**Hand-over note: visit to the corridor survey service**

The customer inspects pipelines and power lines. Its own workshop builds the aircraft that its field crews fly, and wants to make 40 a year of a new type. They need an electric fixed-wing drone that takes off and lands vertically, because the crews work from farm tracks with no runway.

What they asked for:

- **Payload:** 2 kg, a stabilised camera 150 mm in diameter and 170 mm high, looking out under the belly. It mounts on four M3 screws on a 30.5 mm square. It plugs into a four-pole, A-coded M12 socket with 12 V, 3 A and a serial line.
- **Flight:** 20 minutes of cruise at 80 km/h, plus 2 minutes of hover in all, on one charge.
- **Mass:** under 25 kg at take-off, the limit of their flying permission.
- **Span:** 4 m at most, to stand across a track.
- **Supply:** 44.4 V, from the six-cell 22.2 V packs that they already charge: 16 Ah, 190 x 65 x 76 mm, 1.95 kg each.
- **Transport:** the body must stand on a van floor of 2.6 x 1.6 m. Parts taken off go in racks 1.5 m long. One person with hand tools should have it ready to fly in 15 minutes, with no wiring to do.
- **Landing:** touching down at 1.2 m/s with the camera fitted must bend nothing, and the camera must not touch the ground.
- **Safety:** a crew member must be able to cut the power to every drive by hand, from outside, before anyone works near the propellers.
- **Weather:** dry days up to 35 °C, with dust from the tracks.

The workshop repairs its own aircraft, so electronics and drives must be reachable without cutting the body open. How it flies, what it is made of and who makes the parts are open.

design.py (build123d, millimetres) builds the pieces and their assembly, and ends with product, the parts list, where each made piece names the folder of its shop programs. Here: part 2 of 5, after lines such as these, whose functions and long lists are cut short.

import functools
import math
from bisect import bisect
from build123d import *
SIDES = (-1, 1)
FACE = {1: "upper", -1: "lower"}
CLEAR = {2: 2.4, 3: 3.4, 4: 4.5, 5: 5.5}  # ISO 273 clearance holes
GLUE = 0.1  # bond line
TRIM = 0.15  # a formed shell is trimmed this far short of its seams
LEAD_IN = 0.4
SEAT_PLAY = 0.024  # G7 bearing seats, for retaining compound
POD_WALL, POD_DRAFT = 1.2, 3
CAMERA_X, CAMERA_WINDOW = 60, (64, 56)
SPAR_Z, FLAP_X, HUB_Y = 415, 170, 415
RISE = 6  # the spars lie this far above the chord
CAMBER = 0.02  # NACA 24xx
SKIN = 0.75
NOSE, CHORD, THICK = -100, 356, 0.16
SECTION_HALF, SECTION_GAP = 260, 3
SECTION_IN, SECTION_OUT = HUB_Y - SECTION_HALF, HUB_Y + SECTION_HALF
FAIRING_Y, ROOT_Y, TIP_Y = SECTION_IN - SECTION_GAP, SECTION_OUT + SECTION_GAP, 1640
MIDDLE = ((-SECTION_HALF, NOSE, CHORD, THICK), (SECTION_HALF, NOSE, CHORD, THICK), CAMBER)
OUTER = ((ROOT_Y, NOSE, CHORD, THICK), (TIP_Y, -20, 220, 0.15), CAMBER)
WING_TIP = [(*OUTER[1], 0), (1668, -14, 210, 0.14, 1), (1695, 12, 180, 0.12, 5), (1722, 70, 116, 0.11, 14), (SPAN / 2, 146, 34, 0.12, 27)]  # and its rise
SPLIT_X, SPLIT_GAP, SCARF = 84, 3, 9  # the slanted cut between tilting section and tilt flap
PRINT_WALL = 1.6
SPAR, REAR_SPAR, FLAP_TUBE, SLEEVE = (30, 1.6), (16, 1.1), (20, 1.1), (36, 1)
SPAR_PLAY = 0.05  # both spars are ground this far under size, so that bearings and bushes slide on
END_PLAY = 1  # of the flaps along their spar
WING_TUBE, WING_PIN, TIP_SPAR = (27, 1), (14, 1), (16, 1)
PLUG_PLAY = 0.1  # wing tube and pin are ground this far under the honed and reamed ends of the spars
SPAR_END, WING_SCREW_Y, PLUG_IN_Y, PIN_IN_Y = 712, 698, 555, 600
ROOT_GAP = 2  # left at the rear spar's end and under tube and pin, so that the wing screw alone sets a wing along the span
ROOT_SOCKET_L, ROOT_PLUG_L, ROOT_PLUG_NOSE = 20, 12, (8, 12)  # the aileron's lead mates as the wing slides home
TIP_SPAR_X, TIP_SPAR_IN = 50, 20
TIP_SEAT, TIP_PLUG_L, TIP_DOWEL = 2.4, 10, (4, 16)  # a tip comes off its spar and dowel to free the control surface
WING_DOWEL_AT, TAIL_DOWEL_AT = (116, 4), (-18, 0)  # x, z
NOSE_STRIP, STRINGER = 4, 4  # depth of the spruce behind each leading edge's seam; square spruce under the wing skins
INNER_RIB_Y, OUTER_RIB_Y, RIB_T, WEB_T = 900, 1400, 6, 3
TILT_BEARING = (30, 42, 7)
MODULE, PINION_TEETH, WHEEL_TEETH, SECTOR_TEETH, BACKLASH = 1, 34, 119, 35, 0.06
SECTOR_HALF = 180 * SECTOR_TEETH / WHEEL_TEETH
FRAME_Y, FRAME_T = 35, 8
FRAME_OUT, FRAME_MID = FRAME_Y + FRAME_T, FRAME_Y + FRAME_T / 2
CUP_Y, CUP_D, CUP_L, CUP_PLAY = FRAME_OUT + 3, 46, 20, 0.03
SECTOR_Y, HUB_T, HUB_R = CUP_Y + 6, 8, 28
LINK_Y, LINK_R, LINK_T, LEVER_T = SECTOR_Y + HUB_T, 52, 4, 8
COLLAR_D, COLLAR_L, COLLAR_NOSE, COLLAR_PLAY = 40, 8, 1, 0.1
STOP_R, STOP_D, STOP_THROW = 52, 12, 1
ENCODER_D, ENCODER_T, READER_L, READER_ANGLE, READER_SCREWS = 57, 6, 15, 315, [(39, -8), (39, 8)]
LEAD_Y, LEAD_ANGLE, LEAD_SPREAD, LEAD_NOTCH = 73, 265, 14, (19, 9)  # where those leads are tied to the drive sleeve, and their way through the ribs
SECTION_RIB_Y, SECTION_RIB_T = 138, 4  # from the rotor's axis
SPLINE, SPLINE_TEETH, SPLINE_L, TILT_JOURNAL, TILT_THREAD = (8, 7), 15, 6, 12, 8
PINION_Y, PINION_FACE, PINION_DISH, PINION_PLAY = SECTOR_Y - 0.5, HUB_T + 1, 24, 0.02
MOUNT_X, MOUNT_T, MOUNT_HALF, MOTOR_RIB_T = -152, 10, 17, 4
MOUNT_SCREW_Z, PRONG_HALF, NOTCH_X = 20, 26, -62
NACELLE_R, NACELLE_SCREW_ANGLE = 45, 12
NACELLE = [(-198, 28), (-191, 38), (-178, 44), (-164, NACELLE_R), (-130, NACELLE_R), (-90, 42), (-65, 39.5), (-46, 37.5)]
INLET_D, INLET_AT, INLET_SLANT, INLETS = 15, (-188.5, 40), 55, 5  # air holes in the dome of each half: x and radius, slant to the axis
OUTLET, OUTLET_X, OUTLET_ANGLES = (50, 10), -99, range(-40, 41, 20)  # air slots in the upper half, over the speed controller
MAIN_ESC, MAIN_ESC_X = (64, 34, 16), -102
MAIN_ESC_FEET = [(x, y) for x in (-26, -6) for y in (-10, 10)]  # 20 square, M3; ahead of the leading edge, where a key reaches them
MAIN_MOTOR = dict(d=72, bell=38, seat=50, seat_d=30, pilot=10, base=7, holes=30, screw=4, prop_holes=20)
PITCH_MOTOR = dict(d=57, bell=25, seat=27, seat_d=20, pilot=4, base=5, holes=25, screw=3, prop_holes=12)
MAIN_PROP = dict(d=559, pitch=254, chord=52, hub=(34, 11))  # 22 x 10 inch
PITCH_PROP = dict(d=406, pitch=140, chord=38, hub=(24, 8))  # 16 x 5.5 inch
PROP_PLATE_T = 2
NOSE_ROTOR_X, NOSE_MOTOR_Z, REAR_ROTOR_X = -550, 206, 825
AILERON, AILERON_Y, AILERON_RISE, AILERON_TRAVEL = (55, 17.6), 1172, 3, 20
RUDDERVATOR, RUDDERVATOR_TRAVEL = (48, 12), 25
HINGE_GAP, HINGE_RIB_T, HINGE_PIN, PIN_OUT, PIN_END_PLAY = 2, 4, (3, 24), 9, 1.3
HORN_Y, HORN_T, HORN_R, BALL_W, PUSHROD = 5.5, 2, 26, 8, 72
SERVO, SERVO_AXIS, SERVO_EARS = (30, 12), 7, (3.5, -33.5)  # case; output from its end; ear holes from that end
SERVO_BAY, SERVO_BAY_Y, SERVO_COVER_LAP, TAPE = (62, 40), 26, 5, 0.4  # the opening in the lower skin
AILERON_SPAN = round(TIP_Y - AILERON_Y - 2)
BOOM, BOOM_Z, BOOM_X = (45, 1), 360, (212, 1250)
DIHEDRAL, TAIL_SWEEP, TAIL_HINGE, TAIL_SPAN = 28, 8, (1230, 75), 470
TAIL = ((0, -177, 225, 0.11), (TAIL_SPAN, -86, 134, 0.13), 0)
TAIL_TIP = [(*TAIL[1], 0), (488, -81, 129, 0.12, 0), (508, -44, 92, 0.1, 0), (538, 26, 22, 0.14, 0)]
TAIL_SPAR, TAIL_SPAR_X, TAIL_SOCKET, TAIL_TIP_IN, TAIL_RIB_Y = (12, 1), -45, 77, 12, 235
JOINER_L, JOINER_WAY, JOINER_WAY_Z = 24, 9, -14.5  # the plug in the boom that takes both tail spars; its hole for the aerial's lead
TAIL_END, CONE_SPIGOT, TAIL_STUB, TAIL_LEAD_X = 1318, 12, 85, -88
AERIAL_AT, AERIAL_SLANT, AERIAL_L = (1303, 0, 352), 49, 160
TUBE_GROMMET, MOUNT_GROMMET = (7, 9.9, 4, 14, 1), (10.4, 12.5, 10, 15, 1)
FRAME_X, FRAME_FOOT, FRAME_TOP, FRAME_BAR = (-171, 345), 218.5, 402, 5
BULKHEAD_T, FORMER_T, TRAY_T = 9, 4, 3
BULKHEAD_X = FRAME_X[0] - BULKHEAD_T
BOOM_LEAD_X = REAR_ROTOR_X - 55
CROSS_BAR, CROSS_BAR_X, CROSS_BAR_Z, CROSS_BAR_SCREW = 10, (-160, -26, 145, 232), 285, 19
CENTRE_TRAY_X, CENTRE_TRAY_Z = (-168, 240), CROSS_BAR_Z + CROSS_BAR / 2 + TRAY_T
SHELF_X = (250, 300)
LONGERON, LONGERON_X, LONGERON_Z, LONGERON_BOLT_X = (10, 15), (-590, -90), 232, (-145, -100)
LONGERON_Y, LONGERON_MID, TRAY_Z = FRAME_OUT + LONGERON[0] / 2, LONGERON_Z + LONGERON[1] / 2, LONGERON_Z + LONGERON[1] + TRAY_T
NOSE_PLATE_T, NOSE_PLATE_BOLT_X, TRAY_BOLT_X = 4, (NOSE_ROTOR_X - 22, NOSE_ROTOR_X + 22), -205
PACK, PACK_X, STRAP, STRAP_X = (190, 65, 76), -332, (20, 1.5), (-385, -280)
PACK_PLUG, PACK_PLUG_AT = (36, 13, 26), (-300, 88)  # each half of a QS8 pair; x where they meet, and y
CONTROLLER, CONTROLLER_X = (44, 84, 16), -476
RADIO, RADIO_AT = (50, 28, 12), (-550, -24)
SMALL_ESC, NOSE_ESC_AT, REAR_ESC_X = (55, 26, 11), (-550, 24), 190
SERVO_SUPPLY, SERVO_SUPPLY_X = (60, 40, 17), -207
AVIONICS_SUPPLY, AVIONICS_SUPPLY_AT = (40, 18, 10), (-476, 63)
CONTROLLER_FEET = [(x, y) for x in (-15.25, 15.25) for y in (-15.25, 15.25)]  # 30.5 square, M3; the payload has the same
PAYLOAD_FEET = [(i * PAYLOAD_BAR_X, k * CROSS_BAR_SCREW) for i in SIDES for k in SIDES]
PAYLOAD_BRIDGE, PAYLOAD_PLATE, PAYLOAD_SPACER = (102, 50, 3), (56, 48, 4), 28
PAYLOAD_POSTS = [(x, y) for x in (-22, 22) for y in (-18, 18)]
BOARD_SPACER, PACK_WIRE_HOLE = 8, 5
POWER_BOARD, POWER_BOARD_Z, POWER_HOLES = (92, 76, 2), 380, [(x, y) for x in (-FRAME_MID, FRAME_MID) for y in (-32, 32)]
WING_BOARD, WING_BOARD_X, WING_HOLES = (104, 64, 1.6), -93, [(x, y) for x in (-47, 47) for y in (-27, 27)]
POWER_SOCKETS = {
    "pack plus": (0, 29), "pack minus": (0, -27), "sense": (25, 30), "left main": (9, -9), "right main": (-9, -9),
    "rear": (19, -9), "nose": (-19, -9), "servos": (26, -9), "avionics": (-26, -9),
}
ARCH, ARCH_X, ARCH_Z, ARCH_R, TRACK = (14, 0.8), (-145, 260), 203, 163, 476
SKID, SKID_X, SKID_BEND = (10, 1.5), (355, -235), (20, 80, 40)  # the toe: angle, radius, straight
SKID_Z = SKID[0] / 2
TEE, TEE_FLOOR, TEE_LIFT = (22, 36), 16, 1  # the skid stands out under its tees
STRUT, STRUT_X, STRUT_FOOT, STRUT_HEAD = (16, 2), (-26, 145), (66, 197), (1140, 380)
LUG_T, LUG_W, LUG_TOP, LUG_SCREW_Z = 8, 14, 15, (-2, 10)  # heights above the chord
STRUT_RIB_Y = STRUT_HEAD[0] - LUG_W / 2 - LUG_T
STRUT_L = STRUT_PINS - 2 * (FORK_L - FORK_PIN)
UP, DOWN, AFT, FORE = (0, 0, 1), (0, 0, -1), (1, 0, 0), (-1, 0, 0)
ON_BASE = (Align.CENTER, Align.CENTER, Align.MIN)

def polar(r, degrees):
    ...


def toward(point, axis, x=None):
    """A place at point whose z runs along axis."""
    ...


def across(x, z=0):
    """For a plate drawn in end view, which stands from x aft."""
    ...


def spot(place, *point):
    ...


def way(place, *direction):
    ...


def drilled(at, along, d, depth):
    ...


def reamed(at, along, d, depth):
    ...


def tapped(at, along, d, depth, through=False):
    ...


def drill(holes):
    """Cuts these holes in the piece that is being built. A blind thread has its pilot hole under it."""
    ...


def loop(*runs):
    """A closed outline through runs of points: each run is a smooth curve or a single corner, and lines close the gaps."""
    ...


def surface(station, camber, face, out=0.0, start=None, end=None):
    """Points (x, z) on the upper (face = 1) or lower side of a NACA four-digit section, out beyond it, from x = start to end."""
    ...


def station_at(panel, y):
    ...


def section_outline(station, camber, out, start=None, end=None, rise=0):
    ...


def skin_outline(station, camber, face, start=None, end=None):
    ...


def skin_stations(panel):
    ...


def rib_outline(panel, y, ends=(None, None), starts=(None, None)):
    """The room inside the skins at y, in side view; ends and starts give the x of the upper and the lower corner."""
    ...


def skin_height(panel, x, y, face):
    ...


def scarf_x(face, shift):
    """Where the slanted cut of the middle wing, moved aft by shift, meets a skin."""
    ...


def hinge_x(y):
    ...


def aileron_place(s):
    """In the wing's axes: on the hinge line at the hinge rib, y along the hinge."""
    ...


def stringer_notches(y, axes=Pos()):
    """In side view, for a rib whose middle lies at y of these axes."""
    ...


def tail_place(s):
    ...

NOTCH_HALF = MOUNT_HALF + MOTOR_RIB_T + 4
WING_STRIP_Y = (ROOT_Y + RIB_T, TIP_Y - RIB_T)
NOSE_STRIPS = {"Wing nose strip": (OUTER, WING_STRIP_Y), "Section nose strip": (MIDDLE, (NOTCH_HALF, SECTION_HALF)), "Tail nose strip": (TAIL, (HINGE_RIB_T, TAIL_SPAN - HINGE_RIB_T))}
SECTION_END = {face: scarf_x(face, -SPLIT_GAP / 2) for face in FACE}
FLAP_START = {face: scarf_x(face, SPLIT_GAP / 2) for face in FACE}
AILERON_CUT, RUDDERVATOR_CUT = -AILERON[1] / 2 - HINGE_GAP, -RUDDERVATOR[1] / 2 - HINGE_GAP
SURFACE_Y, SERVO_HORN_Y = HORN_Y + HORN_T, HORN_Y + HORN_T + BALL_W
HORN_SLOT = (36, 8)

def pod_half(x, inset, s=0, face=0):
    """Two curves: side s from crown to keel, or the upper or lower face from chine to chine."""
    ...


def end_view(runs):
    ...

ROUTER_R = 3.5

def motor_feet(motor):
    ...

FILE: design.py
def make_nose_former():
    """Carries the nose tray on the ends of the longerons."""
    with BuildPart() as former:
        with BuildSketch():
            add(end_view(pod_half(LONGERON_X[0], POD_WALL + GLUE, face=-1)))
            with Locations(*[(s * LONGERON_Y, LONGERON_MID) for s in SIDES]):
                Rectangle(LONGERON[0] + 2 * GLUE, LONGERON[1] + 2 * GLUE, mode=Mode.SUBTRACT)
            with Locations((0, 244)):
                SlotOverall(64, 30, mode=Mode.SUBTRACT)
        extrude(amount=FORMER_T)
    return former.part


LONGERON_HOLES = [
    *(drilled((x, LONGERON[0] / 2, 0), (0, -1, 0), CLEAR[4], LONGERON[0]) for x in LONGERON_BOLT_X),
    *(tapped((x, 0, LONGERON[1] / 2), DOWN, 4, LONGERON[1], True) for x in (*NOSE_PLATE_BOLT_X, TRAY_BOLT_X)),
]


def make_longeron():
    with BuildPart() as longeron:
        with BuildSketch(Plane.YZ.offset(LONGERON_X[0])):
            Rectangle(*LONGERON)
        extrude(amount=LONGERON_X[1] - LONGERON_X[0])
        drill(LONGERON_HOLES)
    return longeron.part


def unit_feet(size, x=0, y=0, turned=False):
    """The two tapped holes in the base of an electronic unit."""
    reach = size[0] / 2 - 5
    return [(x, y + k * reach) if turned else (x + k * reach, y) for k in SIDES]


def shifted(points, x, y=0):
    return [(x + u, y + v) for u, v in points]


TRAY_BOLTS = [(x, s * LONGERON_Y) for x in (*NOSE_PLATE_BOLT_X, TRAY_BOLT_X) for s in SIDES]
TRAY_UNIT_SCREWS = [
    *shifted(CONTROLLER_FEET, CONTROLLER_X), *unit_feet(RADIO, *RADIO_AT), *unit_feet(SMALL_ESC, *NOSE_ESC_AT),
    *unit_feet(SERVO_SUPPLY, SERVO_SUPPLY_X, turned=True), *unit_feet(AVIONICS_SUPPLY, *AVIONICS_SUPPLY_AT),
]
NOSE_LEAD_AT = (-510, 24)


def make_battery_tray():
    front, rear = LONGERON_X[0] + FORMER_T + 1, BULKHEAD_X - 4
    with BuildPart() as tray:
        with BuildSketch() as plan:
            ledge, wide = PACK_PLUG_AT[0] - PACK_PLUG[0], PACK_PLUG_AT[1] + 8
            half = [(front, 64), (front + 90, 78), (ledge - 20, 78), (ledge, wide), (rear, wide)]
            Polygon(*[(x, -y) for x, y in half], *half[::-1], align=None)
            fillet(plan.vertices(), 6)
            with Locations(*[(x, s * (PACK[1] + 2)) for x in STRAP_X for s in SIDES]):
                SlotOverall(STRAP[0] + 6, 4, mode=Mode.SUBTRACT)
            with Locations((PACK_X, 0)):
                RectangleRounded(PACK[0] - 40, 60, 10, mode=Mode.SUBTRACT)
            with Locations(NOSE_LEAD_AT):
                Circle(7, mode=Mode.SUBTRACT)
            with Locations(*TRAY_BOLTS):
                Circle(CLEAR[4] / 2, mode=Mode.SUBTRACT)
            with Locations(*TRAY_UNIT_SCREWS):
                Circle(CLEAR[3] / 2, mode=Mode.SUBTRACT)
        extrude(amount=-TRAY_T)
    return tray.part


def make_battery_stop():
    with BuildPart() as stop:
        with BuildSketch():
            RectangleRounded(12, 110, 3)
        extrude(amount=BULKHEAD_T)
    return stop.part


CENTRE_TRAY_SCREWS = [(x, s * CROSS_BAR_SCREW) for x in CROSS_BAR_X for s in SIDES]


def make_centre_tray():
    with BuildPart() as tray:
        with BuildSketch():
            with Locations((sum(CENTRE_TRAY_X) / 2, 0)):
                RectangleRounded(CENTRE_TRAY_X[1] - CENTRE_TRAY_X[0], 2 * FRAME_Y - 2, 4)
            with Locations((WING_BOARD_X, 0), (CAMERA_X, 0)):
                RectangleRounded(76, 36, 8, mode=Mode.SUBTRACT)
            with Locations(*CENTRE_TRAY_SCREWS, *shifted(WING_HOLES, WING_BOARD_X), *unit_feet(SMALL_ESC, REAR_ESC_X)):
                Circle(CLEAR[3] / 2, mode=Mode.SUBTRACT)
        extrude(amount=-TRAY_T)
    return tray.part


def make_payload_bridge():
    """Rests on four dampers, which the payload's weight presses. It is wider than the camera window."""
    with BuildPart() as bridge:
        with BuildSketch():
            RectangleRounded(*PAYLOAD_BRIDGE[:2], 6)
            SlotOverall(PAYLOAD_BRIDGE[0] - 20, 22, mode=Mode.SUBTRACT)
            with Locations(*PAYLOAD_FEET, *PAYLOAD_POSTS):
                Circle(CLEAR[3] / 2, mode=Mode.SUBTRACT)
        extrude(amount=PAYLOAD_BRIDGE[2])
    return bridge.part


PAYLOAD_HOLES = [tapped((x, y, 0), DOWN, 3, PAYLOAD_PLATE[2], True) for x, y in PAYLOAD_POSTS + CONTROLLER_FEET]


def make_payload_plate():
    """Hangs from the bridge just under the belly. A gimbal 150 across and 170 high is screwed to it between the skids."""
    with BuildPart() as plate:
        with BuildSketch():
            RectangleRounded(*PAYLOAD_PLATE[:2], 7)
            Circle(12, mode=Mode.SUBTRACT)
        extrude(amount=-PAYLOAD_PLATE[2])
        drill(PAYLOAD_HOLES)
    return plate.part


RECEIVER = (44, 44, 13)


def make_receiver_shelf():
    middle = sum(SHELF_X) / 2
    with BuildPart() as shelf:
        with BuildSketch():
            with Locations((middle, 0)):
                RectangleRounded(SHELF_X[1] - SHELF_X[0] + 14, 2 * FRAME_OUT + 6, 5)
            with Locations(*[(x, s * FRAME_MID) for x in SHELF_X for s in SIDES], *unit_feet(RECEIVER, middle)):
                Circle(CLEAR[3] / 2, mode=Mode.SUBTRACT)
        extrude(amount=TRAY_T)
    return shelf.part


def make_nose_motor_plate():
    with BuildPart() as plate:
        with BuildSketch():
            RectangleRounded(58, 2 * LONGERON_Y + 14, 5)
            Circle(6, mode=Mode.SUBTRACT)
            with Locations((0, -28), (0, 28)):
                SlotOverall(38, 20, mode=Mode.SUBTRACT)
            with Locations(*shifted(TRAY_BOLTS[:4], -NOSE_ROTOR_X)):
                Circle(CLEAR[4] / 2, mode=Mode.SUBTRACT)
            with Locations(*motor_feet(PITCH_MOTOR)):
                Circle(CLEAR[3] / 2, mode=Mode.SUBTRACT)
        extrude(amount=-NOSE_PLATE_T)
    return plate.part


def bare_board(size, holes, wires=()):
    with BuildPart() as board:
        with BuildSketch():
            Rectangle(*size[:2])
            with Locations(*holes):
                Circle(3.2 / 2, mode=Mode.SUBTRACT)
        extrude(amount=size[2])
        drill([drilled((x, y, 0), UP, PACK_WIRE_HOLE, size[2]) for x, y in wires])
    return board.part


def make_power_board():
    return bare_board(POWER_BOARD, POWER_HOLES, [POWER_SOCKETS["pack plus"], POWER_SOCKETS["pack minus"]])


def make_wing_board():
    return bare_board(WING_BOARD, WING_HOLES)


# ---------------------------------------------------------------- tubes, along their own z


def tube(size, start, end, holes=(), ground=0):
    d, wall = size
    with BuildPart() as piece:
        with BuildSketch(Plane.XY.offset(start)):
            Circle((d - ground) / 2)
            Circle(d / 2 - wall, mode=Mode.SUBTRACT)
        extrude(amount=end - start)
        drill(holes)
    return piece.part


def wall_hole(size, z, angle, d):
    """Through one wall of a tube."""
    x, y = polar(size[0] / 2, angle)
    return drilled((x, y, z), Vector(-x, -y).normalized(), d, size[0] / 2)


TAIL_LEAD = spot(tail_place(1), TAIL_LEAD_X, -TAIL_HINGE[1] + 10, 0).X
BOOM_LEAD_HOLES = [wall_hole(BOOM, x, a, TUBE_GROMMET[1] + GLUE) for x, a in ((BOOM_LEAD_X, 270), (TAIL_LEAD, 180 - DIHEDRAL), (TAIL_LEAD, DIHEDRAL))]
# The tail spars pass the boom's wall into the joiner; the boom's own x is the drone's y, its y the drone's z
JOINER_X = round(spot(tail_place(1), TAIL_SPAR_X, -TAIL_SOCKET, 0).X - JOINER_L / 2)


def tail_spar_seats(x, depth):
    """In the boom's axes, taken from x; they start outside its wall."""
    panels = {s: across(x, BOOM_Z).inverse() * tail_place(s) for s in SIDES}
    return [drilled(spot(panel, TAIL_SPAR_X, s * (23 - TAIL_SOCKET), 0), way(panel, 0, -s, 0), TAIL_SPAR[0] + 2 * GLUE, depth) for s, panel in panels.items()]


FLAP_BUSH = (16, 18, 17, 24, 1)  # bore, outside, length, flange and its thickness
FLAP_TUBE_Y = (FRAME_OUT + FLAP_BUSH[4] + 0.1, ROOT_Y - FLAP_BUSH[4] - END_PLAY)
WING_SCREW_HOLE = 5.1  # a close fit, since it takes the struts' thrust
REAR_SPAR_END, ROOT_SOCKET_Y, HONED_Y = ROOT_Y - ROOT_GAP, PIN_IN_Y - ROOT_GAP - ROOT_SOCKET_L, PLUG_IN_Y - ROOT_GAP
PIN_SEATS = [reamed((0, 0, s * REAR_SPAR_END), (0, 0, -s), WING_PIN[0], REAR_SPAR_END - ROOT_SOCKET_Y) for s in SIDES]
SLEEVE_SHORT = TILT_BEARING[2] + 0.5  # of the mouths of its cups
WING_TIP_SCREW_Y, TAIL_TIP_SCREW_Y = TIP_Y + TIP_SPAR_IN / 2, TAIL_SPAN + TAIL_TIP_IN / 2
# size, from, to, holes
TUBES = {
    "Front spar": (SPAR, -SPAR_END, SPAR_END, [wall_hole(SPAR, s * WING_SCREW_Y, 270, WING_SCREW_HOLE) for s in SIDES]),
    "Rear spar": (REAR_SPAR, -REAR_SPAR_END, REAR_SPAR_END, [wall_hole(REAR_SPAR, 0, 180, TUBE_GROMMET[1] + GLUE), *PIN_SEATS]),
    "Boom": (BOOM, *BOOM_X, BOOM_LEAD_HOLES + tail_spar_seats(0, 16)),
    "Flap tube": (FLAP_TUBE, *FLAP_TUBE_Y, [reamed((0, 0, y), along, FLAP_BUSH[1], FLAP_BUSH[2]) for y, along in zip(FLAP_TUBE_Y, (UP, DOWN))]),
    "Drive sleeve": (SLEEVE, CUP_Y + SLEEVE_SHORT, SECTION_OUT - SLEEVE_SHORT, []),
    "Wing tube": (WING_TUBE, PLUG_IN_Y, STRUT_HEAD[0] + 10, [wall_hole(WING_TUBE, WING_SCREW_Y, 0, CLEAR[5])]),
    "Wing pin": (WING_PIN, PIN_IN_Y, INNER_RIB_Y + RIB_T + 4, []),
    "Tip spar": (TIP_SPAR, INNER_RIB_Y - 4, TIP_Y + TIP_SPAR_IN, [wall_hole(TIP_SPAR, WING_TIP_SCREW_Y, 0, CLEAR[3])]),
    "Tail spar": (TAIL_SPAR, -TAIL_SOCKET, TAIL_SPAN + TAIL_TIP_IN, [wall_hole(TAIL_SPAR, TAIL_TIP_SCREW_Y, a, CLEAR[3]) for a in (0, 180)]),
    "Strut": (STRUT, 0, STRUT_L, []),
}


def make_front_spar():
    with BuildPart() as spar:
        add(tube(*TUBES["Front spar"], SPAR_PLAY))
        drill([drilled((0, 0, s * SPAR_END), (0, 0, -s), WING_TUBE[0], SPAR_END - HONED_Y) for s in SIDES])
    return spar.part


def make_rear_spar():
    return tube(*TUBES["Rear spar"], SPAR_PLAY)


def make_boom():
    return tube(*TUBES["Boom"])


def make_flap_tube():
    return tube(*TUBES["Flap tube"])


def make_drive_sleeve():
    """Runs round the front spar from the sector through the whole tilting section, whose ribs are bonded on it."""
    return tube(*TUBES["Drive sleeve"])


def make_wing_tube():
    return tube(*TUBES["Wing tube"], PLUG_PLAY)


def make_wing_pin():
    return tube(*TUBES["Wing pin"], PLUG_PLAY)


def make_tip_spar():
    return tube(*TUBES["Tip spar"])


def make_tail_spar():
    return tube(*TUBES["Tail spar"])


def make_strut():
    return tube(*TUBES["Strut"])


def turned(profile, holes=()):
    """A turned piece from its profile of (radius, z)."""
    with BuildPart() as piece:
        with BuildSketch(Plane.XZ):
            Polygon(*profile, align=None)
        revolve(axis=Axis.Z)
        drill(holes)
    return piece.part


def ring_profile(bore, d, length, edge=LEAD_IN):
    a, b = bore / 2, d / 2
    inside = [(a + edge, length), (a, length - edge), (a, 0)] if bore else [(0, length), (0, 0)]
    return [(b - edge, 0), (b, edge), (b, length - edge), (b - edge, length), *inside]


# ---------------------------------------------------------------- tilt drive


def tooth_run(teeth, first, last):
    """Involute teeth first to last, tooth 0 on +x, from the root of the first flank to the root of the last."""
    pitch_r = MODULE * teeth / 2
    base_r, tip_r, root_r = pitch_r * math.cos(math.radians(20)), pitch_r + MODULE, pitch_r - 1.25 * MODULE

    def half(r):
        involute = [math.tan(a) - a for a in (math.acos(min(base_r / r, 1)), math.radians(20))]
        return math.degrees((math.pi * MODULE / 2 - BACKLASH) / (2 * pitch_r) + involute[1] - involute[0])

    step, start = 360 / teeth, max(base_r, root_r)
    flank = [start, (start + tip_r) / 2, tip_r]
    runs = []
    for k in range(first, last + 1):
        rising, falling = ([Vector(polar(r, k * step + sign * half(r))) for r in flank] for sign in (-1, 1))
        feet = [[[Vector(polar(root_r, k * step + sign * half(start)))]] if root_r < start else [] for sign in (-1, 1)]
        runs += [*feet[0], rising, falling[::-1], *feet[1]]
    return runs


SECTOR_WINDOWS, SECTOR_WINDOW_D = [polar(42, k * 17) for k in SIDES], 16
HUB_SLIT, HUB_EAR, HUB_SCREW_X = 2, (38, 8), 33
SLIT_AXES = Pos(0, 0, HUB_T / 2) * Rot(0, 0, -SECTOR_HALF)  # x runs along the sector's front edge
HUB_SCREW, KEY_SCREW = (SLIT_AXES * toward(at, (0, -1, 0)) for at in ((HUB_SCREW_X, -HUB_EAR[1], 0), (0, -HUB_R, 0)))
SECTOR_HOLES = [
    tapped((LINK_R, 0, HUB_T), DOWN, 4, HUB_T, True),
    drilled(HUB_SCREW.position, way(HUB_SCREW, *DOWN), CLEAR[4], HUB_EAR[1] - HUB_SLIT),
    tapped(spot(HUB_SCREW, 0, 0, -HUB_EAR[1]), way(HUB_SCREW, *DOWN), 4, 10),
    tapped(KEY_SCREW.position, way(KEY_SCREW, *DOWN), 4, HUB_R - CUP_D / 2 + 1, True),
]


def make_sector():
    """Its slit hub is clamped on the drive sleeve's inner cup with 1 N m on the screw, without play, and keyed to it by a second screw. Both face the deck cover in hover."""
    root_r, last = MODULE * (WHEEL_TEETH / 2 - 1.25), SECTOR_TEETH // 2
    r, mouth = CUP_D / 2, CUP_D / 2 + LEAD_IN
    with BuildPart() as sector:
        with BuildSketch():
            ends = [[Vector(polar(root_r, k * SECTOR_HALF))] for k in SIDES]
            add(Face(loop([Vector()], ends[0], *tooth_run(WHEEL_TEETH, -last, last), ends[1])))
            Circle(HUB_R)
            Rectangle(*HUB_EAR, rotation=-SECTOR_HALF, align=(Align.MIN, Align.MAX))
            Rectangle(HUB_EAR[0] + 1, HUB_SLIT, rotation=-SECTOR_HALF, align=(Align.MIN, Align.MAX), mode=Mode.SUBTRACT)
            with Locations(*SECTOR_WINDOWS):
                Circle(SECTOR_WINDOW_D / 2, mode=Mode.SUBTRACT)
        extrude(amount=HUB_T)
        add(turned([(0, 0), (mouth, 0), (r, LEAD_IN), (r, HUB_T - LEAD_IN), (mouth, HUB_T), (0, HUB_T)]), mode=Mode.SUBTRACT)
        drill(SECTOR_HOLES)
    return sector.part


CUP_SEAT_R, CUP_BORE_R, CUP_FLOOR = (TILT_BEARING[1] + SEAT_PLAY) / 2, SLEEVE[0] / 2 + GLUE, CUP_L - TILT_BEARING[2]
CUP_PROFILE = [*ring_profile(2 * CUP_SEAT_R, CUP_D - CUP_PLAY, CUP_L)[:-1], (CUP_SEAT_R, CUP_FLOOR), (CUP_BORE_R, CUP_FLOOR), (CUP_BORE_R, 0)]
CUP_HOLES = [drilled((CUP_D / 2, 0, CUP_Y + CUP_L - SECTOR_Y - HUB_T / 2), FORE, 4.1, CUP_D / 4)]


def make_bearing_cup():
    """Bonded on each end of a drive sleeve: a seat for a 30 x 42 x 7 bearing, and a hole for the sector's key screw."""
    return turned(CUP_PROFILE, CUP_HOLES)


PINION_TIP_R = MODULE * (PINION_TEETH / 2 + 1)
PINION_MOUTH = SPLINE[0] / 2 + LEAD_IN  # countersunk with a drill's point


def spline_corners(play=0):
    return [polar((SPLINE[k % 2] + play) / 2, 180 * k / SPLINE_TEETH) for k in range(2 * SPLINE_TEETH)]


def make_pinion():
    """Fits the tilt servo's spline; the screw and washer that hold it lie in its dish."""
    with BuildPart() as pinion:
        with BuildSketch():
            add(Face(loop(*tooth_run(PINION_TEETH, 0, PINION_TEETH - 1))))
            Polygon(*spline_corners(PINION_PLAY), align=None, mode=Mode.SUBTRACT)
        extrude(amount=PINION_FACE)
        drill([drilled((0, 0, PINION_FACE), DOWN, PINION_DISH, PINION_FACE - SPLINE_L)])
        Cone(PINION_MOUTH, 0, 0.6 * PINION_MOUTH, align=ON_BASE, mode=Mode.SUBTRACT)
    return pinion.part


SPAR_SPACER, SPACER_EDGE = (SPAR[0] + 0.2, 33.5, CUP_Y - FRAME_OUT), 0.3


def make_spar_spacer():
    return turned(ring_profile(*SPAR_SPACER, SPACER_EDGE))


ENCODER_SPACER = (CUP_D + 0.4, 2 * HUB_R, SECTOR_Y - FRAME_OUT - ENCODER_T)  # bore, diameter, thickness
ENCODER_SPACER_ARC = 100  # degrees


def make_encoder_spacer():
    """Bonded between sector and encoder ring, it holds the ring in line with its reader. It lies on the toothed wedge alone, so the slit hub is free to close."""
    bore, d, thickness = ENCODER_SPACER
    with BuildPart() as spacer:
        with BuildSketch():
            Circle(d / 2)
            Circle(bore / 2, mode=Mode.SUBTRACT)
            Polygon((0, 0), *(polar(d, k * ENCODER_SPACER_ARC / 2) for k in SIDES), align=None, mode=Mode.INTERSECT)
        extrude(amount=thickness)
    return spacer.part


COLLAR_PROFILE = [*ring_profile(0, COLLAR_D, COLLAR_L)[:4], (SPAR_SPACER[1] / 2, COLLAR_L), *ring_profile(SPAR[0], SPAR_SPACER[1], COLLAR_L + COLLAR_NOSE, SPACER_EDGE)[2:]]
COLLAR_HOLES = [tapped((COLLAR_D / 2, 0, COLLAR_L / 2), FORE, 4, (COLLAR_D - SPAR[0]) / 2 + 1, True)]


def make_spar_collar():
    """Keeps a tilting section on the spar, also with the wing off. Its nose meets only the bearing's inner ring."""
    return turned(COLLAR_PROFILE, COLLAR_HOLES)


STOP_L = LINK_Y - FRAME_OUT
STOP_HOLES = [tapped((STOP_THROW, 0, 0), UP, 4, 10)]


def make_stop_cam():
    """An eccentric that sets one end of the tilt. Its screw's head lies between the frames, under the deck cover."""
    with BuildPart() as cam:
        Cylinder(STOP_D / 2, STOP_L, align=ON_BASE)
        drill(STOP_HOLES)
    return cam.part


LEVER_HUB, LEVER_EAR, LEVER_SLIT, LEVER_SCREW_X = 14.5, 8, 2, -18.5
LEVER_HOLES = [
    tapped((LINK_R, 0, LEVER_T), DOWN, 4, LEVER_T, True),
    drilled((LEVER_SCREW_X, LEVER_EAR, LEVER_T / 2), (0, -1, 0), CLEAR[4], LEVER_EAR - LEVER_SLIT / 2),
    tapped((LEVER_SCREW_X, -LEVER_EAR, LEVER_T / 2), (0, 1, 0), 4, LEVER_EAR - LEVER_SLIT / 2, True),
]


def make_flap_lever():
    """Its slit hub is clamped on the flap tube, where it sets the flap in line with the wing. 0.5 N m on the screw holds three times the flap's moment."""
    with BuildPart() as lever:
        with BuildSketch():
            Circle(LEVER_HUB)
            Polygon((0, -11), (LINK_R, -6), (LINK_R, 6), (0, 11), align=None)
            with Locations((LINK_R, 0)):
                Circle(6)
            Rectangle(5 - LEVER_SCREW_X, 2 * LEVER_EAR, align=(Align.MAX, Align.CENTER))
            Rectangle(2 * LEVER_HUB, LEVER_SLIT, align=(Align.MAX, Align.CENTER), mode=Mode.SUBTRACT)
            Circle(FLAP_TUBE[0] / 2, mode=Mode.SUBTRACT)
        extrude(amount=LEVER_T)
        drill(LEVER_HOLES)
    return lever.part


LINK_BUSH = (5, 7, 5, 11, 1)  # bore, outside, length, flange and its thickness
LINK_HOLES = [reamed((x, 0, LINK_T), DOWN, LINK_BUSH[1], LINK_T) for x in (0, FLAP_X)]


def make_flap_link():
    with BuildPart() as link:
        with BuildSketch():
            SlotCenterPoint((FLAP_X / 2, 0), (0, 0), 8)
            with Locations((0, 0), (FLAP_X, 0)):
                Circle(6.5)
        extrude(amount=LINK_T)
        drill(LINK_HOLES)
    return link.part


# ---------------------------------------------------------------- tilting section and tilt flap


def make_section_skin(face):
    with BuildPart() as skin:
        loft([skin_outline(station, CAMBER, face, end=SECTION_END[face]) for station in MIDDLE[:2]], ruled=True)
        with BuildSketch():
            add(nacelle_notch())
        extrude(amount=40, both=True, mode=Mode.SUBTRACT)
    return skin.part


def nacelle_notch():
    with BuildSketch() as notch:
        with Locations((NOTCH_X, 0)):
            RectangleRounded(60, 2 * NOTCH_HALF, ROUTER_R, align=(Align.MAX, Align.CENTER))
    return notch.sketch


def make_flap_skin(face):
    with BuildPart() as skin:
        extrude(skin_outline(MIDDLE[0], CAMBER, face, start=FLAP_START[face]), 2 * SECTION_HALF, dir=(0, 1, 0))
    return skin.part


WEB_FRONT = {face: scarf_x(face, -SPLIT_GAP / 2 - WEB_T - 0.2) for face in FACE}
WEB_BACK = {face: scarf_x(face, SPLIT_GAP / 2 + WEB_T + 0.2) for face in FACE}
MOUNT_SCREWS = [(MOUNT_X + MOUNT_T / 2, k * MOUNT_SCREW_Z) for k in SIDES]


def nose_notch(panel, y):
    """What a rib leaves out for the nose strip."""
    return Pos(station_at(panel, y)[1], 0) * Face.make_rect(2 * (NOSE_STRIP + GLUE), 40)


def sleeve_seat():
    """A rib's hole for the drive sleeve, with a notch for the leads that are tied along it."""
    with BuildSketch() as seat:
        Circle(SLEEVE[0] / 2 + GLUE)
        with Locations(polar(SLEEVE[0] / 2 + 1, LEAD_ANGLE)):
            SlotOverall(*LEAD_NOTCH, rotation=LEAD_ANGLE + 90)
    return Pos(0, RISE) * seat.sketch


def section_rib(opening, thickness):
    with BuildPart() as rib:
        with BuildSketch():
            add(rib_outline(MIDDLE, 0, (WEB_FRONT[1], WEB_FRONT[-1])))
            add([nose_notch(MIDDLE, 0), opening], mode=Mode.SUBTRACT)
        extrude(amount=thickness)
    return rib.part


def make_section_rib():
    return section_rib(sleeve_seat(), SECTION_RIB_T)


def make_bearing_rib():
    """Closes a tilting section round its outer bearing cup."""
    return section_rib(Pos(0, RISE) * Face(Wire.make_circle(CUP_D / 2 + GLUE)), RIB_T)


def make_motor_rib():
    """Two of these reach out of the leading edge and hold the motor mount and the speed controller."""
    with BuildPart() as rib:
        with BuildSketch():
            add(rib_outline(MIDDLE, 0, (WEB_FRONT[1], WEB_FRONT[-1])))
            root = NOTCH_X - 6
            Polygon((MOUNT_X, -PRONG_HALF), (MOUNT_X + 14, -PRONG_HALF), (root, -15), (root, 21), (MOUNT_X + 14, PRONG_HALF), (MOUNT_X, PRONG_HALF), align=None)
            add(sleeve_seat(), mode=Mode.SUBTRACT)
            with Locations((-42, RISE - 1)):
                RectangleRounded(32, 28, 8, mode=Mode.SUBTRACT)
            with Locations((48, RISE + 1)):
                RectangleRounded(46, 38, 8, mode=Mode.SUBTRACT)
            with Locations((MAIN_ESC_X + 12, 0)):
                RectangleRounded(20, 20, 8, mode=Mode.SUBTRACT)
        extrude(amount=MOTOR_RIB_T)
        drill(MOTOR_RIB_HOLES)
    return rib.part


MOTOR_RIB_HOLES = [
    *(drilled((x, z, MOTOR_RIB_T), DOWN, CLEAR[4], MOTOR_RIB_T) for x, z in MOUNT_SCREWS),
    *(drilled((x, z, MOTOR_RIB_T), DOWN, CLEAR[3], MOTOR_RIB_T) for x, z in shifted(MAIN_ESC_FEET, MAIN_ESC_X)),
]
MOUNT_R = NACELLE_R - PRINT_WALL
NACELLE_SCREW_ANGLES = [end + k * NACELLE_SCREW_ANGLE for end in (0, 180) for k in SIDES]
MOUNT_HOLES = [
    *(drilled((x, y, MOUNT_T), DOWN, CLEAR[4], MOUNT_T) for x, y in motor_feet(MAIN_MOTOR)),
    *(tapped((k * MOUNT_SCREW_Z, s * MOUNT_HALF, MOUNT_T / 2), (0, -s, 0), 4, 8) for k in SIDES for s in SIDES),
    *(tapped((*polar(MOUNT_R, a), MOUNT_T / 2), (*polar(-1, a), 0), 3, 7.5) for a in NACELLE_SCREW_ANGLES),
]
MOUNT_LEAD_X = 27


def make_motor_mount():
    with BuildPart() as mount:
        with BuildSketch():
            Circle(MOUNT_R)
            Rectangle(2 * MOUNT_R + 2, 2 * MOUNT_HALF, mode=Mode.INTERSECT)
            Circle(9, mode=Mode.SUBTRACT)
            with Locations((-MOUNT_LEAD_X, 0), (MOUNT_LEAD_X, 0)):
                Circle((MOUNT_GROMMET[1] + GLUE) / 2, mode=Mode.SUBTRACT)
        extrude(amount=MOUNT_T)
        drill(MOUNT_HOLES)
    return mount.part


MOUNT_PLACE = toward((MOUNT_X + MOUNT_T, 0, 0), FORE, UP)


def nacelle_screw_place(angle):
    return MOUNT_PLACE * toward((*polar(NACELLE_R, angle), MOUNT_T / 2), (*polar(1, angle), 0))


def make_nacelle_half(face):
    """The wash enters by the mouth and the holes in the dome, passes motor and speed controller, and leaves by the slots and over the wing: 30 cm2 each way."""
    outer = [Vector(p) for p in NACELLE]
    inner = [Vector(x + (1 if k < 3 else 0), r - PRINT_WALL * (1.2 if k == 0 else 1)) for k, (x, r) in enumerate(NACELLE)]
    with BuildPart() as half:
        revolve(Face(loop(outer[:4], outer[4:], inner[:3:-1], inner[3::-1], [inner[0] - Vector(1, 0)])), Axis.X, 180 * face)
        extrude(section_outline(MIDDLE[0], CAMBER, SKIN + 0.3), 2 * SECTION_HALF, dir=(0, 1, 0), mode=Mode.SUBTRACT)
        places = [nacelle_screw_place(a) for a in NACELLE_SCREW_ANGLES]
        drill([drilled(spot(p, 0, 0, 1), way(p, *DOWN), CLEAR[3], 4) for p in places if p.position.Z * face > 0])
        inlet = toward((*INLET_AT, 0), (*polar(1, 180 - INLET_SLANT), 0))
        with Locations(*[Rot(face * 180 * (k + 0.5) / INLETS, 0, 0) * inlet for k in range(INLETS)]):
            Cylinder(INLET_D / 2, INLET_D, mode=Mode.SUBTRACT)
        for angle in OUTLET_ANGLES if face > 0 else ():
            with BuildSketch(Plane(Rot(angle, 0, 0) * Pos(OUTLET_X, 0, NACELLE_R))):
                SlotOverall(*OUTLET)
            extrude(amount=-OUTLET[1], mode=Mode.SUBTRACT)
    return half.part


def web_height(x):
    return (skin_height(MIDDLE, x, 0, 1) - skin_height(MIDDLE, x, 0, -1)) / math.cos(math.radians(SCARF)) - 0.3


def web_place(shift):
    """A web whose front face lies in the slanted cut, moved aft by shift."""
    z = sum(skin_height(MIDDLE, SPLIT_X + shift, 0, face) for face in FACE) / 2
    return Pos(SPLIT_X + shift - z * math.tan(math.radians(SCARF)), 0, z - 0.05) * Rot(0, -SCARF, 0) * across(0)


def web(length, height):
    with BuildPart() as piece:
        Box(length, height, WEB_T, align=ON_BASE)
    return piece.part


def make_section_web():
    return web(2 * SECTION_HALF, web_height(SPLIT_X - 2))


def make_flap_web():
    return web(2 * SECTION_HALF, web_height(SPLIT_X + 4))


def make_flap_rib():
    with BuildPart() as rib:
        with BuildSketch():
            add(rib_outline(MIDDLE, 0, (NOSE + CHORD - 7,) * 2, (WEB_BACK[1], WEB_BACK[-1])))
            with Locations((FLAP_X, RISE)):
                Circle(FLAP_TUBE[0] / 2 + GLUE, mode=Mode.SUBTRACT)
        extrude(amount=RIB_T)
    return rib.part


def prop_screws(motor):
    return [polar(motor["prop_holes"] / 2, 90 * k) for k in range(4)]


def prop_plate(prop, motor):
    with BuildPart() as plate:
        with BuildSketch():
            Circle(prop["hub"][0] / 2 - 1)
            with Locations(*prop_screws(motor)):
                Circle(CLEAR[3] / 2, mode=Mode.SUBTRACT)
        extrude(amount=PROP_PLATE_T)
    return plate.part


def make_main_prop_plate():
    return prop_plate(MAIN_PROP, MAIN_MOTOR)


def make_pitch_prop_plate():
    return prop_plate(PITCH_PROP, PITCH_MOTOR)


# ---------------------------------------------------------------- outer wing

LOWER_SKIN_HOLES = [(0, WING_SCREW_Y, 12), *((x, STRUT_HEAD[0], 18) for x in STRUT_X)]  # x, y, diameter


def servo_bay():
    """In the axes of a right hinge."""
    with BuildSketch() as bay:
        with Locations((-PUSHROD, SERVO_BAY_Y)):
            RectangleRounded(*SERVO_BAY, ROUTER_R)
    return bay.sketch


def wing_skin_cuts(face):
    """What the router takes out of a right wing skin, seen from above."""
    with BuildSketch() as cuts:
        with Locations(aileron_place(1) * Pos(0, 0, -AILERON_RISE)):
            with Locations((AILERON_CUT, HINGE_RIB_T)):
                RectangleRounded(90, AILERON_SPAN + 30, ROUTER_R, align=(Align.MIN, Align.MIN))
            if face < 0:
                add(servo_bay())
        for x, y, d in LOWER_SKIN_HOLES * (face < 0):
            with Locations((x, y)):
                Circle(d / 2)
    return cuts.sketch

def make_wing_skin(s, face):
    with BuildPart() as skin:
        loft([skin_outline(station, CAMBER, face) for station in skin_stations(OUTER)], ruled=True)
        split(bisect_by=Plane((0, 0, face * TRIM), z_dir=(0, 0, face)))
        extrude(wing_skin_cuts(face), 45, both=True, mode=Mode.SUBTRACT)
        if s < 0:
            mirror(about=Plane.XZ, mode=Mode.REPLACE)
    return skin.part


def nose_strip_section(panel):
    """Square to the leading edge; it fits the nose at the panel's tip, where that is sharpest."""
    root, tip, camber = panel
    square = math.cos(math.atan2(tip[1] - root[1], tip[0] - root[0]))
    upper, lower = ([(x * square, surface(tip, camber, face, -GLUE, end=tip[1] + x)[-1].Y) for x in (0.3, NOSE_STRIP - 1.2)] for face in FACE)
    return [*lower, *((NOSE_STRIP * square, flank[-1][1]) for flank in (lower, upper)), *upper[::-1]]


def strip_length(ends):
    return ends[1] - ends[0] - 1


def make_nose_strip(name):
    """Both skins are bonded on it, so that it laps their seam."""
    panel, ends = NOSE_STRIPS[name]
    with BuildPart() as strip:
        with BuildSketch():
            Polygon(*nose_strip_section(panel), align=None)
        extrude(amount=strip_length(ends) / 2, both=True)
    return strip.part


def make_wing_stringer():
    with BuildPart() as stringer:
        Box(STRINGER, STRINGER, strip_length(WING_STRIP_Y))
    return stringer.part


def panel_rib(panel, y, thickness, end, tubes, windows=(), notched=False):
    """A rib from y outboard that ends at x = end. tubes: x, z and diameter; windows: from x to x; notched: for nose strip and stringers."""
    with BuildPart() as rib:
        with BuildSketch():
            add(rib_outline(panel, y + thickness, (end, end)))
            if notched:
                add([nose_notch(panel, y + thickness), *(stringer_notches(y + thickness / 2) if panel is OUTER else ())], mode=Mode.SUBTRACT)
            for x, z, d in tubes:
                with Locations((x, z)):
                    Circle(d / 2 + GLUE, mode=Mode.SUBTRACT)
            for x0, x1 in windows:
                upper, lower = (surface(station_at(panel, y), panel[2], face, -STRINGER - 5.5, x0, x1) for face in FACE)
                opening = Face(loop(lower, upper[::-1]))
                add(opening.fillet_2d(3, opening.vertices()), mode=Mode.SUBTRACT)
        extrude(amount=thickness)
    return rib.part


TIP_SPAR_HOLE = (TIP_SPAR_X, RISE - 1, TIP_SPAR[0])
WING_TUBE_HOLE, WING_PIN_HOLE = (0, RISE, WING_TUBE[0] - PLUG_PLAY), (FLAP_X, RISE, WING_PIN[0] - PLUG_PLAY)
FALSE_SPAR_X = AILERON_CUT - WEB_T  # its front face, from the hinge


def make_root_rib():
    return panel_rib(OUTER, ROOT_Y, RIB_T, hinge_x(ROOT_Y) + 47, [(0, RISE, COLLAR_D + 0.4), WING_PIN_HOLE])


def make_inner_rib():
    return panel_rib(OUTER, INNER_RIB_Y, RIB_T, hinge_x(INNER_RIB_Y) + 45, [WING_TUBE_HOLE, TIP_SPAR_HOLE, WING_PIN_HOLE], [(-60, -21), (66, 152)], notched=True)


STRUT_RIB_HOLES = [drilled((x, z, LUG_T), DOWN, CLEAR[4], LUG_T) for x in STRUT_X for z in LUG_SCREW_Z]


def make_strut_rib():
    """The struts pull their lugs against its outboard face."""
    with BuildPart() as rib:
        add(panel_rib(OUTER, STRUT_RIB_Y, LUG_T, STRUT_X[1] + 10, [WING_TUBE_HOLE, TIP_SPAR_HOLE], [(19, 37), (63, STRUT_X[1] - 12)], notched=True))
        drill(STRUT_RIB_HOLES)
    return rib.part


def make_outer_rib():
    return panel_rib(OUTER, OUTER_RIB_Y, RIB_T, hinge_x(OUTER_RIB_Y + RIB_T) + FALSE_SPAR_X - 0.2, [TIP_SPAR_HOLE], [(-16, 34), (66, 124)], notched=True)


TIP_RIB_HOLES = [drilled((*WING_DOWEL_AT, RIB_T), DOWN, TIP_DOWEL[0] + GLUE, RIB_T)]


def make_tip_rib():
    with BuildPart() as rib:
        add(panel_rib(OUTER, TIP_Y - RIB_T, RIB_T, hinge_x(TIP_Y) + FALSE_SPAR_X - 0.2, [TIP_SPAR_HOLE]))
        drill(TIP_RIB_HOLES)
    return rib.part


HINGE_BUSH = (3, 4.5, 4.75, 7.5, 0.75)
SERVO_SCREWS = [SERVO_AXIS - PUSHROD + x for x in SERVO_EARS]

SERVO_SEAT_HOLES = [drilled((x, 0, HINGE_RIB_T), DOWN, d, HINGE_RIB_T) for x, d in ((0, HINGE_BUSH[1] + GLUE), *((x, CLEAR[2]) for x in SERVO_SCREWS))]


def servo_seat():
    """In a hinge rib: the servo's window, its two screw holes, and the seat of the hinge bush."""
    with Locations((SERVO_AXIS - PUSHROD - SERVO[0] / 2, 0)):
        Box(SERVO[0] + 0.5, SERVO[1] + 0.5, HINGE_RIB_T, align=ON_BASE, mode=Mode.SUBTRACT)
    drill(SERVO_SEAT_HOLES)


def hinge_axes_point(x, y, face):
    """(x, height) of a wing skin's inside, in the axes of the aileron's hinge."""
    p = spot(aileron_place(1), x, y, 0)
    return Vector(x, skin_height(OUTER, p.X, p.Y, face) - AILERON_RISE - face * GLUE)


def make_hinge_rib():
    """Stands square to the aileron's hinge, and carries its servo and inner pivot."""
    upper, lower = ([hinge_axes_point(x, HINGE_RIB_T, face) for x in range(-109, 48, 26)] for face in FACE)
    with BuildPart() as rib:
        with BuildSketch():
            add(Face(loop(lower, upper[::-1])))
            add(stringer_notches(HINGE_RIB_T / 2, aileron_place(1)), mode=Mode.SUBTRACT)
        extrude(amount=HINGE_RIB_T)
        servo_seat()
    return rib.part


def make_false_spar():
    """Closes the wing ahead of the aileron. Drawn from behind, along the hinge."""
    ends = (HINGE_RIB_T, AILERON_SPAN + 1)
    upper, lower = ([(y, hinge_axes_point(AILERON_CUT, y, face).Y) for y in ends] for face in FACE)
    with BuildPart() as spar:
        with BuildSketch():
            Polygon(*lower, *upper[::-1], align=None)
        extrude(amount=WEB_T)
    return spar.part


def tip_sections(rows, camber, out, fraction=None):
    return [section_outline(row, camber, out, end=fraction and row[1] + fraction * row[2], rise=row[4]) for row in rows]


def tip_screw_place(spar, y, face):
    """Where the head of a tip's screw bears; spar: x, z and diameter."""
    x, z, d = spar
    return toward((x, y, z + face * (d / 2 + TIP_SEAT)), (0, 0, face))


def tip_screw_holes(seat):
    return [drilled(seat.position, way(seat, *UP), 6.4, 15), drilled(seat.position, way(seat, *DOWN), CLEAR[3], 3)]


def tip_pin_holes(dowel, y, bush, gap):
    """In a tip whose root is at y: for the dowel that clocks it, and for the bush and pin of the outer pivot. The control surface ends gap short of the bush."""
    along = way(bush, 0, 1, 0)
    return [
        drilled((dowel[0], y, dowel[1]), (0, 1, 0), TIP_DOWEL[0] + 0.2, TIP_DOWEL[1] - 3),
        drilled(bush.position, along, HINGE_BUSH[1] + 0.2, HINGE_BUSH[2]), drilled(bush.position, along, HINGE_PIN[0] + 0.6, PIN_OUT - gap + PIN_END_PLAY),
    ]


WING_BUSH_Y = AILERON_SPAN + 2.5  # along the hinge


def make_wing_tip(s):
    """Raked and raised; hollow but for the webs round tip spar and dowel, and the corner that holds the aileron's outer pivot."""
    room = [(TIP_Y - 1, *WING_TIP[0][1:]), *WING_TIP[1:4]]
    webs = [Solid.make_box(width, depth, 60, Plane((x - width / 2, TIP_Y - 2, -30))) for x, width, depth in ((TIP_SPAR_X, 24, 30), (WING_DOWEL_AT[0], 10, 18))]
    with BuildPart() as tip:
        loft(tip_sections(WING_TIP, CAMBER, SKIN))
        add(Solid.make_loft([f.outer_wire() for f in tip_sections(room, CAMBER, -1.2, 0.7)], ruled=True).cut(*webs), mode=Mode.SUBTRACT)
        drill([drilled((TIP_SPAR_X, TIP_Y, RISE - 1), (0, 1, 0), TIP_SPAR[0] + 0.3, TIP_SPAR_IN + 1)])
        drill(tip_pin_holes(WING_DOWEL_AT, TIP_Y, aileron_place(1) * Pos(0, WING_BUSH_Y, 0), WING_BUSH_Y - SURFACE_Y - AILERON_L))
        drill(tip_screw_holes(tip_screw_place(TIP_SPAR_HOLE, WING_TIP_SCREW_Y, -1)))
        if s < 0:
            mirror(about=Plane.XZ, mode=Mode.REPLACE)
    return tip.part


def plug_d(size):
    return size[0] - 2 * size[1] - GLUE


def tip_plug(size):
    return plug_d(size), TIP_PLUG_L, [tapped((plug_d(size) / 2, 0, TIP_PLUG_L / 2), FORE, 3, plug_d(size), True)]


PLUG_L = 14
# Bonded in a tube: diameter, length, holes
PLUGS = {
    "Tube plug": (plug_d(WING_TUBE), PLUG_L, [tapped((plug_d(WING_TUBE) / 2, 0, PLUG_L / 2), FORE, 5, 15)]),
    "Wing tip plug": tip_plug(TIP_SPAR),
    "Tail tip plug": tip_plug(TAIL_SPAR),
    "Tail joiner": (plug_d(BOOM), JOINER_L, [*tail_spar_seats(JOINER_X, 52), drilled((0, JOINER_WAY_Z, 0), UP, JOINER_WAY, JOINER_L)]),
}


def make_plug(name):
    d, length, holes = PLUGS[name]
    return turned(ring_profile(0, d, length), holes)


# ---------------------------------------------------------------- control surfaces


def surface_section(size):
    chord, thick = size
    half = [(-0.46 * thick, 0.19 * thick), (0, thick / 2), (chord, 0.8)]
    return [*((x, -z) for x, z in half), *half[::-1]]


def surface_holes(length):
    inner, outer = HINGE_PIN[1] - SURFACE_Y + 0.5, HINGE_PIN[1] - PIN_OUT + 0.5
    return [drilled((0, 0, 0), UP, HINGE_PIN[0] + GLUE, inner), drilled((0, 0, length), DOWN, HINGE_PIN[0] + GLUE, outer)]


AILERON_L, RUDDERVATOR_L = AILERON_SPAN - 1 - SURFACE_Y, TAIL_SPAN - 2 - SURFACE_Y


def control_surface(size, length):
    with BuildPart() as blade:
        with BuildSketch():
            Polygon(*surface_section(size), align=None)
        extrude(amount=length)
        drill(surface_holes(length))
    return blade.part


def make_aileron():
    return control_surface(AILERON, AILERON_L)


def make_ruddervator():
    return control_surface(RUDDERVATOR, RUDDERVATOR_L)


HORN_HOLES = [drilled((0, y, HORN_T), DOWN, HINGE_PIN[0] + GLUE, HORN_T) for y in (0, -HORN_R)]


def make_surface_horn():
    """Bonded to the inner end of a control surface, on its hinge pin."""
    with BuildPart() as horn:
        with BuildSketch():
            Circle(5)
            Polygon((-5, 0), (-2.5, -9), (-4, -HORN_R), (4, -HORN_R), (5, -10), (12, -4), (26, -3), (26, 1), (0, 5), align=None)
            with Locations((0, -HORN_R)):
                Circle(4)
        extrude(amount=HORN_T)
        drill(HORN_HOLES)
    return horn.part


SERVO_COVER = [size + 2 * SERVO_COVER_LAP for size in SERVO_BAY]
WING_COVER_R, TAIL_COVER_R = 1350, 850  # a little tighter than the skins, so that the ends lie close


def servo_cover_blank():
    with BuildSketch() as blank:
        RectangleRounded(*SERVO_COVER, ROUTER_R + SERVO_COVER_LAP)
        with Locations((0, SERVO_HORN_Y + HORN_T / 2 - SERVO_BAY_Y)):
            SlotOverall(*HORN_SLOT, mode=Mode.SUBTRACT)
    return blank.sketch


def make_servo_cover(radius):
    """Shuts a servo's bay but for the slot of its arm. The middle of its inner face is the origin."""
    with BuildPart() as cover:
        with BuildSketch(Plane.XZ):
            with Locations((0, radius)):
                Circle(radius + SKIN)
                Circle(radius, mode=Mode.SUBTRACT)
        extrude(amount=SERVO_COVER[1], both=True)
        extrude(servo_cover_blank(), 5, both=True, mode=Mode.INTERSECT)
    return cover.part


# ---------------------------------------------------------------- tail


def make_tail_skin(s, face):
    with BuildPart() as skin:
        loft([skin_outline(station, 0, face, end=RUDDERVATOR_CUT) for station in skin_stations(TAIL)], ruled=True)
        split(bisect_by=Plane((0, 0, face * TRIM), z_dir=(0, 0, face)))
        if face < 0:
            extrude(servo_bay(), -20, mode=Mode.SUBTRACT)
        if s < 0:
            mirror(about=Plane.XZ, mode=Mode.REPLACE)
    return skin.part


TAIL_SPAR_HOLE = (TAIL_SPAR_X, 0, TAIL_SPAR[0])
TAIL_WEB_X = RUDDERVATOR_CUT - WEB_T


def make_tail_root_rib():
    with BuildPart() as rib:
        with BuildSketch():
            add(rib_outline(TAIL, HINGE_RIB_T, (7, 7)))
            with Locations((TAIL_SPAR_X, 0)):
                Circle(TAIL_SPAR[0] / 2 + GLUE, mode=Mode.SUBTRACT)
        extrude(amount=HINGE_RIB_T)
        servo_seat()
    return rib.part


def make_tail_mid_rib():
    return panel_rib(TAIL, TAIL_RIB_Y, HINGE_RIB_T, TAIL_WEB_X, [TAIL_SPAR_HOLE], notched=True)


def make_tail_tip_rib():
    return panel_rib(TAIL, TAIL_SPAN - HINGE_RIB_T, HINGE_RIB_T, TAIL_WEB_X, [TAIL_SPAR_HOLE, (*TAIL_DOWEL_AT, TIP_DOWEL[0])])


def make_tail_web():
    upper = [(y, skin_height(TAIL, RUDDERVATOR_CUT, y, 1) - GLUE) for y in (HINGE_RIB_T, TAIL_SPAN)]
    with BuildPart() as piece:
        with BuildSketch():
            Polygon(*[(y, -z) for y, z in upper], *upper[::-1], align=None)
        extrude(amount=WEB_T)
    return piece.part


def make_tail_tip():
    with BuildPart() as tip:
        loft(tip_sections(TAIL_TIP, 0, SKIN))
        drill([drilled((TAIL_SPAR_X, TAIL_SPAN, 0), (0, 1, 0), TAIL_SPAR[0] + 0.3, TAIL_TIP_IN + 1)])
        drill(tip_pin_holes(TAIL_DOWEL_AT, TAIL_SPAN, Pos(0, TAIL_SPAN, 0), TAIL_SPAN - SURFACE_Y - RUDDERVATOR_L))
        drill([hole for face in FACE for hole in tip_screw_holes(tip_screw_place(TAIL_SPAR_HOLE, TAIL_TIP_SCREW_Y, face))])
    return tip.part


AERIAL_WAY = (polar(1, AERIAL_SLANT)[0], 0, -polar(1, AERIAL_SLANT)[1])
AERIAL_D = 7


STUB_SEAT_R, STUB_LAND = BOOM[0] / 2 + 0.15, 0.7


def stub_rim():
    """Seen from above: where the stub ends short of the boom, so that its edge is a land wide."""
    slant, rise = polar(1, TAIL_SWEEP)
    rim = [Vector(0, -TAIL_STUB)] * 13
    for _ in range(3):
        edge = [surface(station_at(TAIL, p.Y), 0, 1, SKIN - STUB_LAND, end=0)[k] for k, p in enumerate(rim)]
        rim = [Vector(p.X, (math.sqrt(STUB_SEAT_R**2 - p.Y**2) + p.X * rise - TAIL_HINGE[1]) / slant) for p in edge]
    return Face(loop(rim[2:], [Vector(0, -TAIL_STUB - 5)], [Vector(rim[2].X, -TAIL_STUB - 5)]))


def make_tail_stub():
    """Sits on the boom round a panel's spar, with room for its servo."""
    boom = tail_place(1).inverse() * Solid.make_cylinder(STUB_SEAT_R, BOOM_X[1], Plane((0, 0, BOOM_Z), z_dir=AFT))
    with BuildPart() as stub:
        loft([section_outline(station_at(TAIL, y), 0, SKIN, end=RUDDERVATOR_CUT) for y in (-TAIL_STUB, 0)], ruled=True)
        loft([section_outline(station_at(TAIL, y), 0, SKIN - PRINT_WALL, end=TAIL_SPAR_X - 10) for y in (-TAIL_STUB - 1, 1)], ruled=True, mode=Mode.SUBTRACT)
        add(boom, mode=Mode.SUBTRACT)
        extrude(stub_rim(), STUB_SEAT_R, both=True, mode=Mode.SUBTRACT)
        drill([drilled((TAIL_SPAR_X, 0, 0), (0, -1, 0), TAIL_SPAR[0] + 0.3, TAIL_STUB)])
    return stub.part


def make_tail_cone():
    """Plugs the boom's end and holds the aerial."""
    end, r = BOOM_X[1], BOOM[0] / 2
    spigot = r - BOOM[1] - 0.15
    outer = [Vector(end, r), Vector(end + 30, r - 2), Vector(TAIL_END - 12, r - 8), Vector(TAIL_END, 6)]
    inner = [Vector(end - CONE_SPIGOT, spigot - 2), Vector(end + 20, spigot - 4), Vector(end + 40, 9)]
    with BuildPart() as cone:
        profile = loop([Vector(end - CONE_SPIGOT, spigot)], [Vector(end, spigot)], outer, [Vector(TAIL_END, 0)], [Vector(end + 49, 0)], inner[::-1])
        revolve(Face(profile), Axis.X)
        drill([drilled(Vector(AERIAL_AT) - Vector(AERIAL_WAY) * 16 - Vector(0, 0, BOOM_Z), AERIAL_WAY, AERIAL_D + 0.3, 40)])
    return cone.part


# ---------------------------------------------------------------- skids and struts


def bent_tube(size, path):
    with BuildPart() as piece:
        with BuildSketch(Plane(path @ 0, z_dir=path % 0)):
            Circle(size[0] / 2)
            Circle(size[0] / 2 - size[1], mode=Mode.SUBTRACT)
        sweep(path=path)
    return piece.part


def make_arch():
    with BuildLine() as path:
        FilletPolyline((0, -TRACK / 2, TEE_FLOOR), (0, -TRACK / 2, ARCH_Z), (0, TRACK / 2, ARCH_Z), (0, TRACK / 2, TEE_FLOOR), radius=ARCH_R)
    return bent_tube(ARCH, path.wire())


def make_skid():
    angle, radius, straight = SKID_BEND
    tangent = radius * math.tan(math.radians(angle / 2))
    dx, dz = polar(tangent + straight, angle)
    with BuildLine() as path:
        FilletPolyline((SKID_X[0], 0, 0), (SKID_X[1] - tangent, 0, 0), (SKID_X[1] - tangent - dx, 0, dz), radius=radius)
    return bent_tube(SKID, path.wire())


TEE_BORE_R = (ARCH[0] + GLUE) / 2
TEE_PROFILE = [(0, TEE_LIFT), (TEE[0] / 2 - 1, TEE_LIFT), (TEE[0] / 2, TEE_LIFT + 1), *ring_profile(2 * TEE_BORE_R, *TEE)[2:6], (TEE_BORE_R, TEE_FLOOR), (0, TEE_FLOOR)]
TEE_HOLES = [drilled((TEE[0] / 2, 0, SKID_Z), FORE, SKID[0] + GLUE, TEE[0]), tapped((0, TEE[0] / 2, SKID_Z), (0, -1, 0), 4, TEE[0] / 2, True)]


def make_skid_tee():
    return turned(TEE_PROFILE, TEE_HOLES)


SADDLE_H = FRAME_FOOT - ARCH_Z
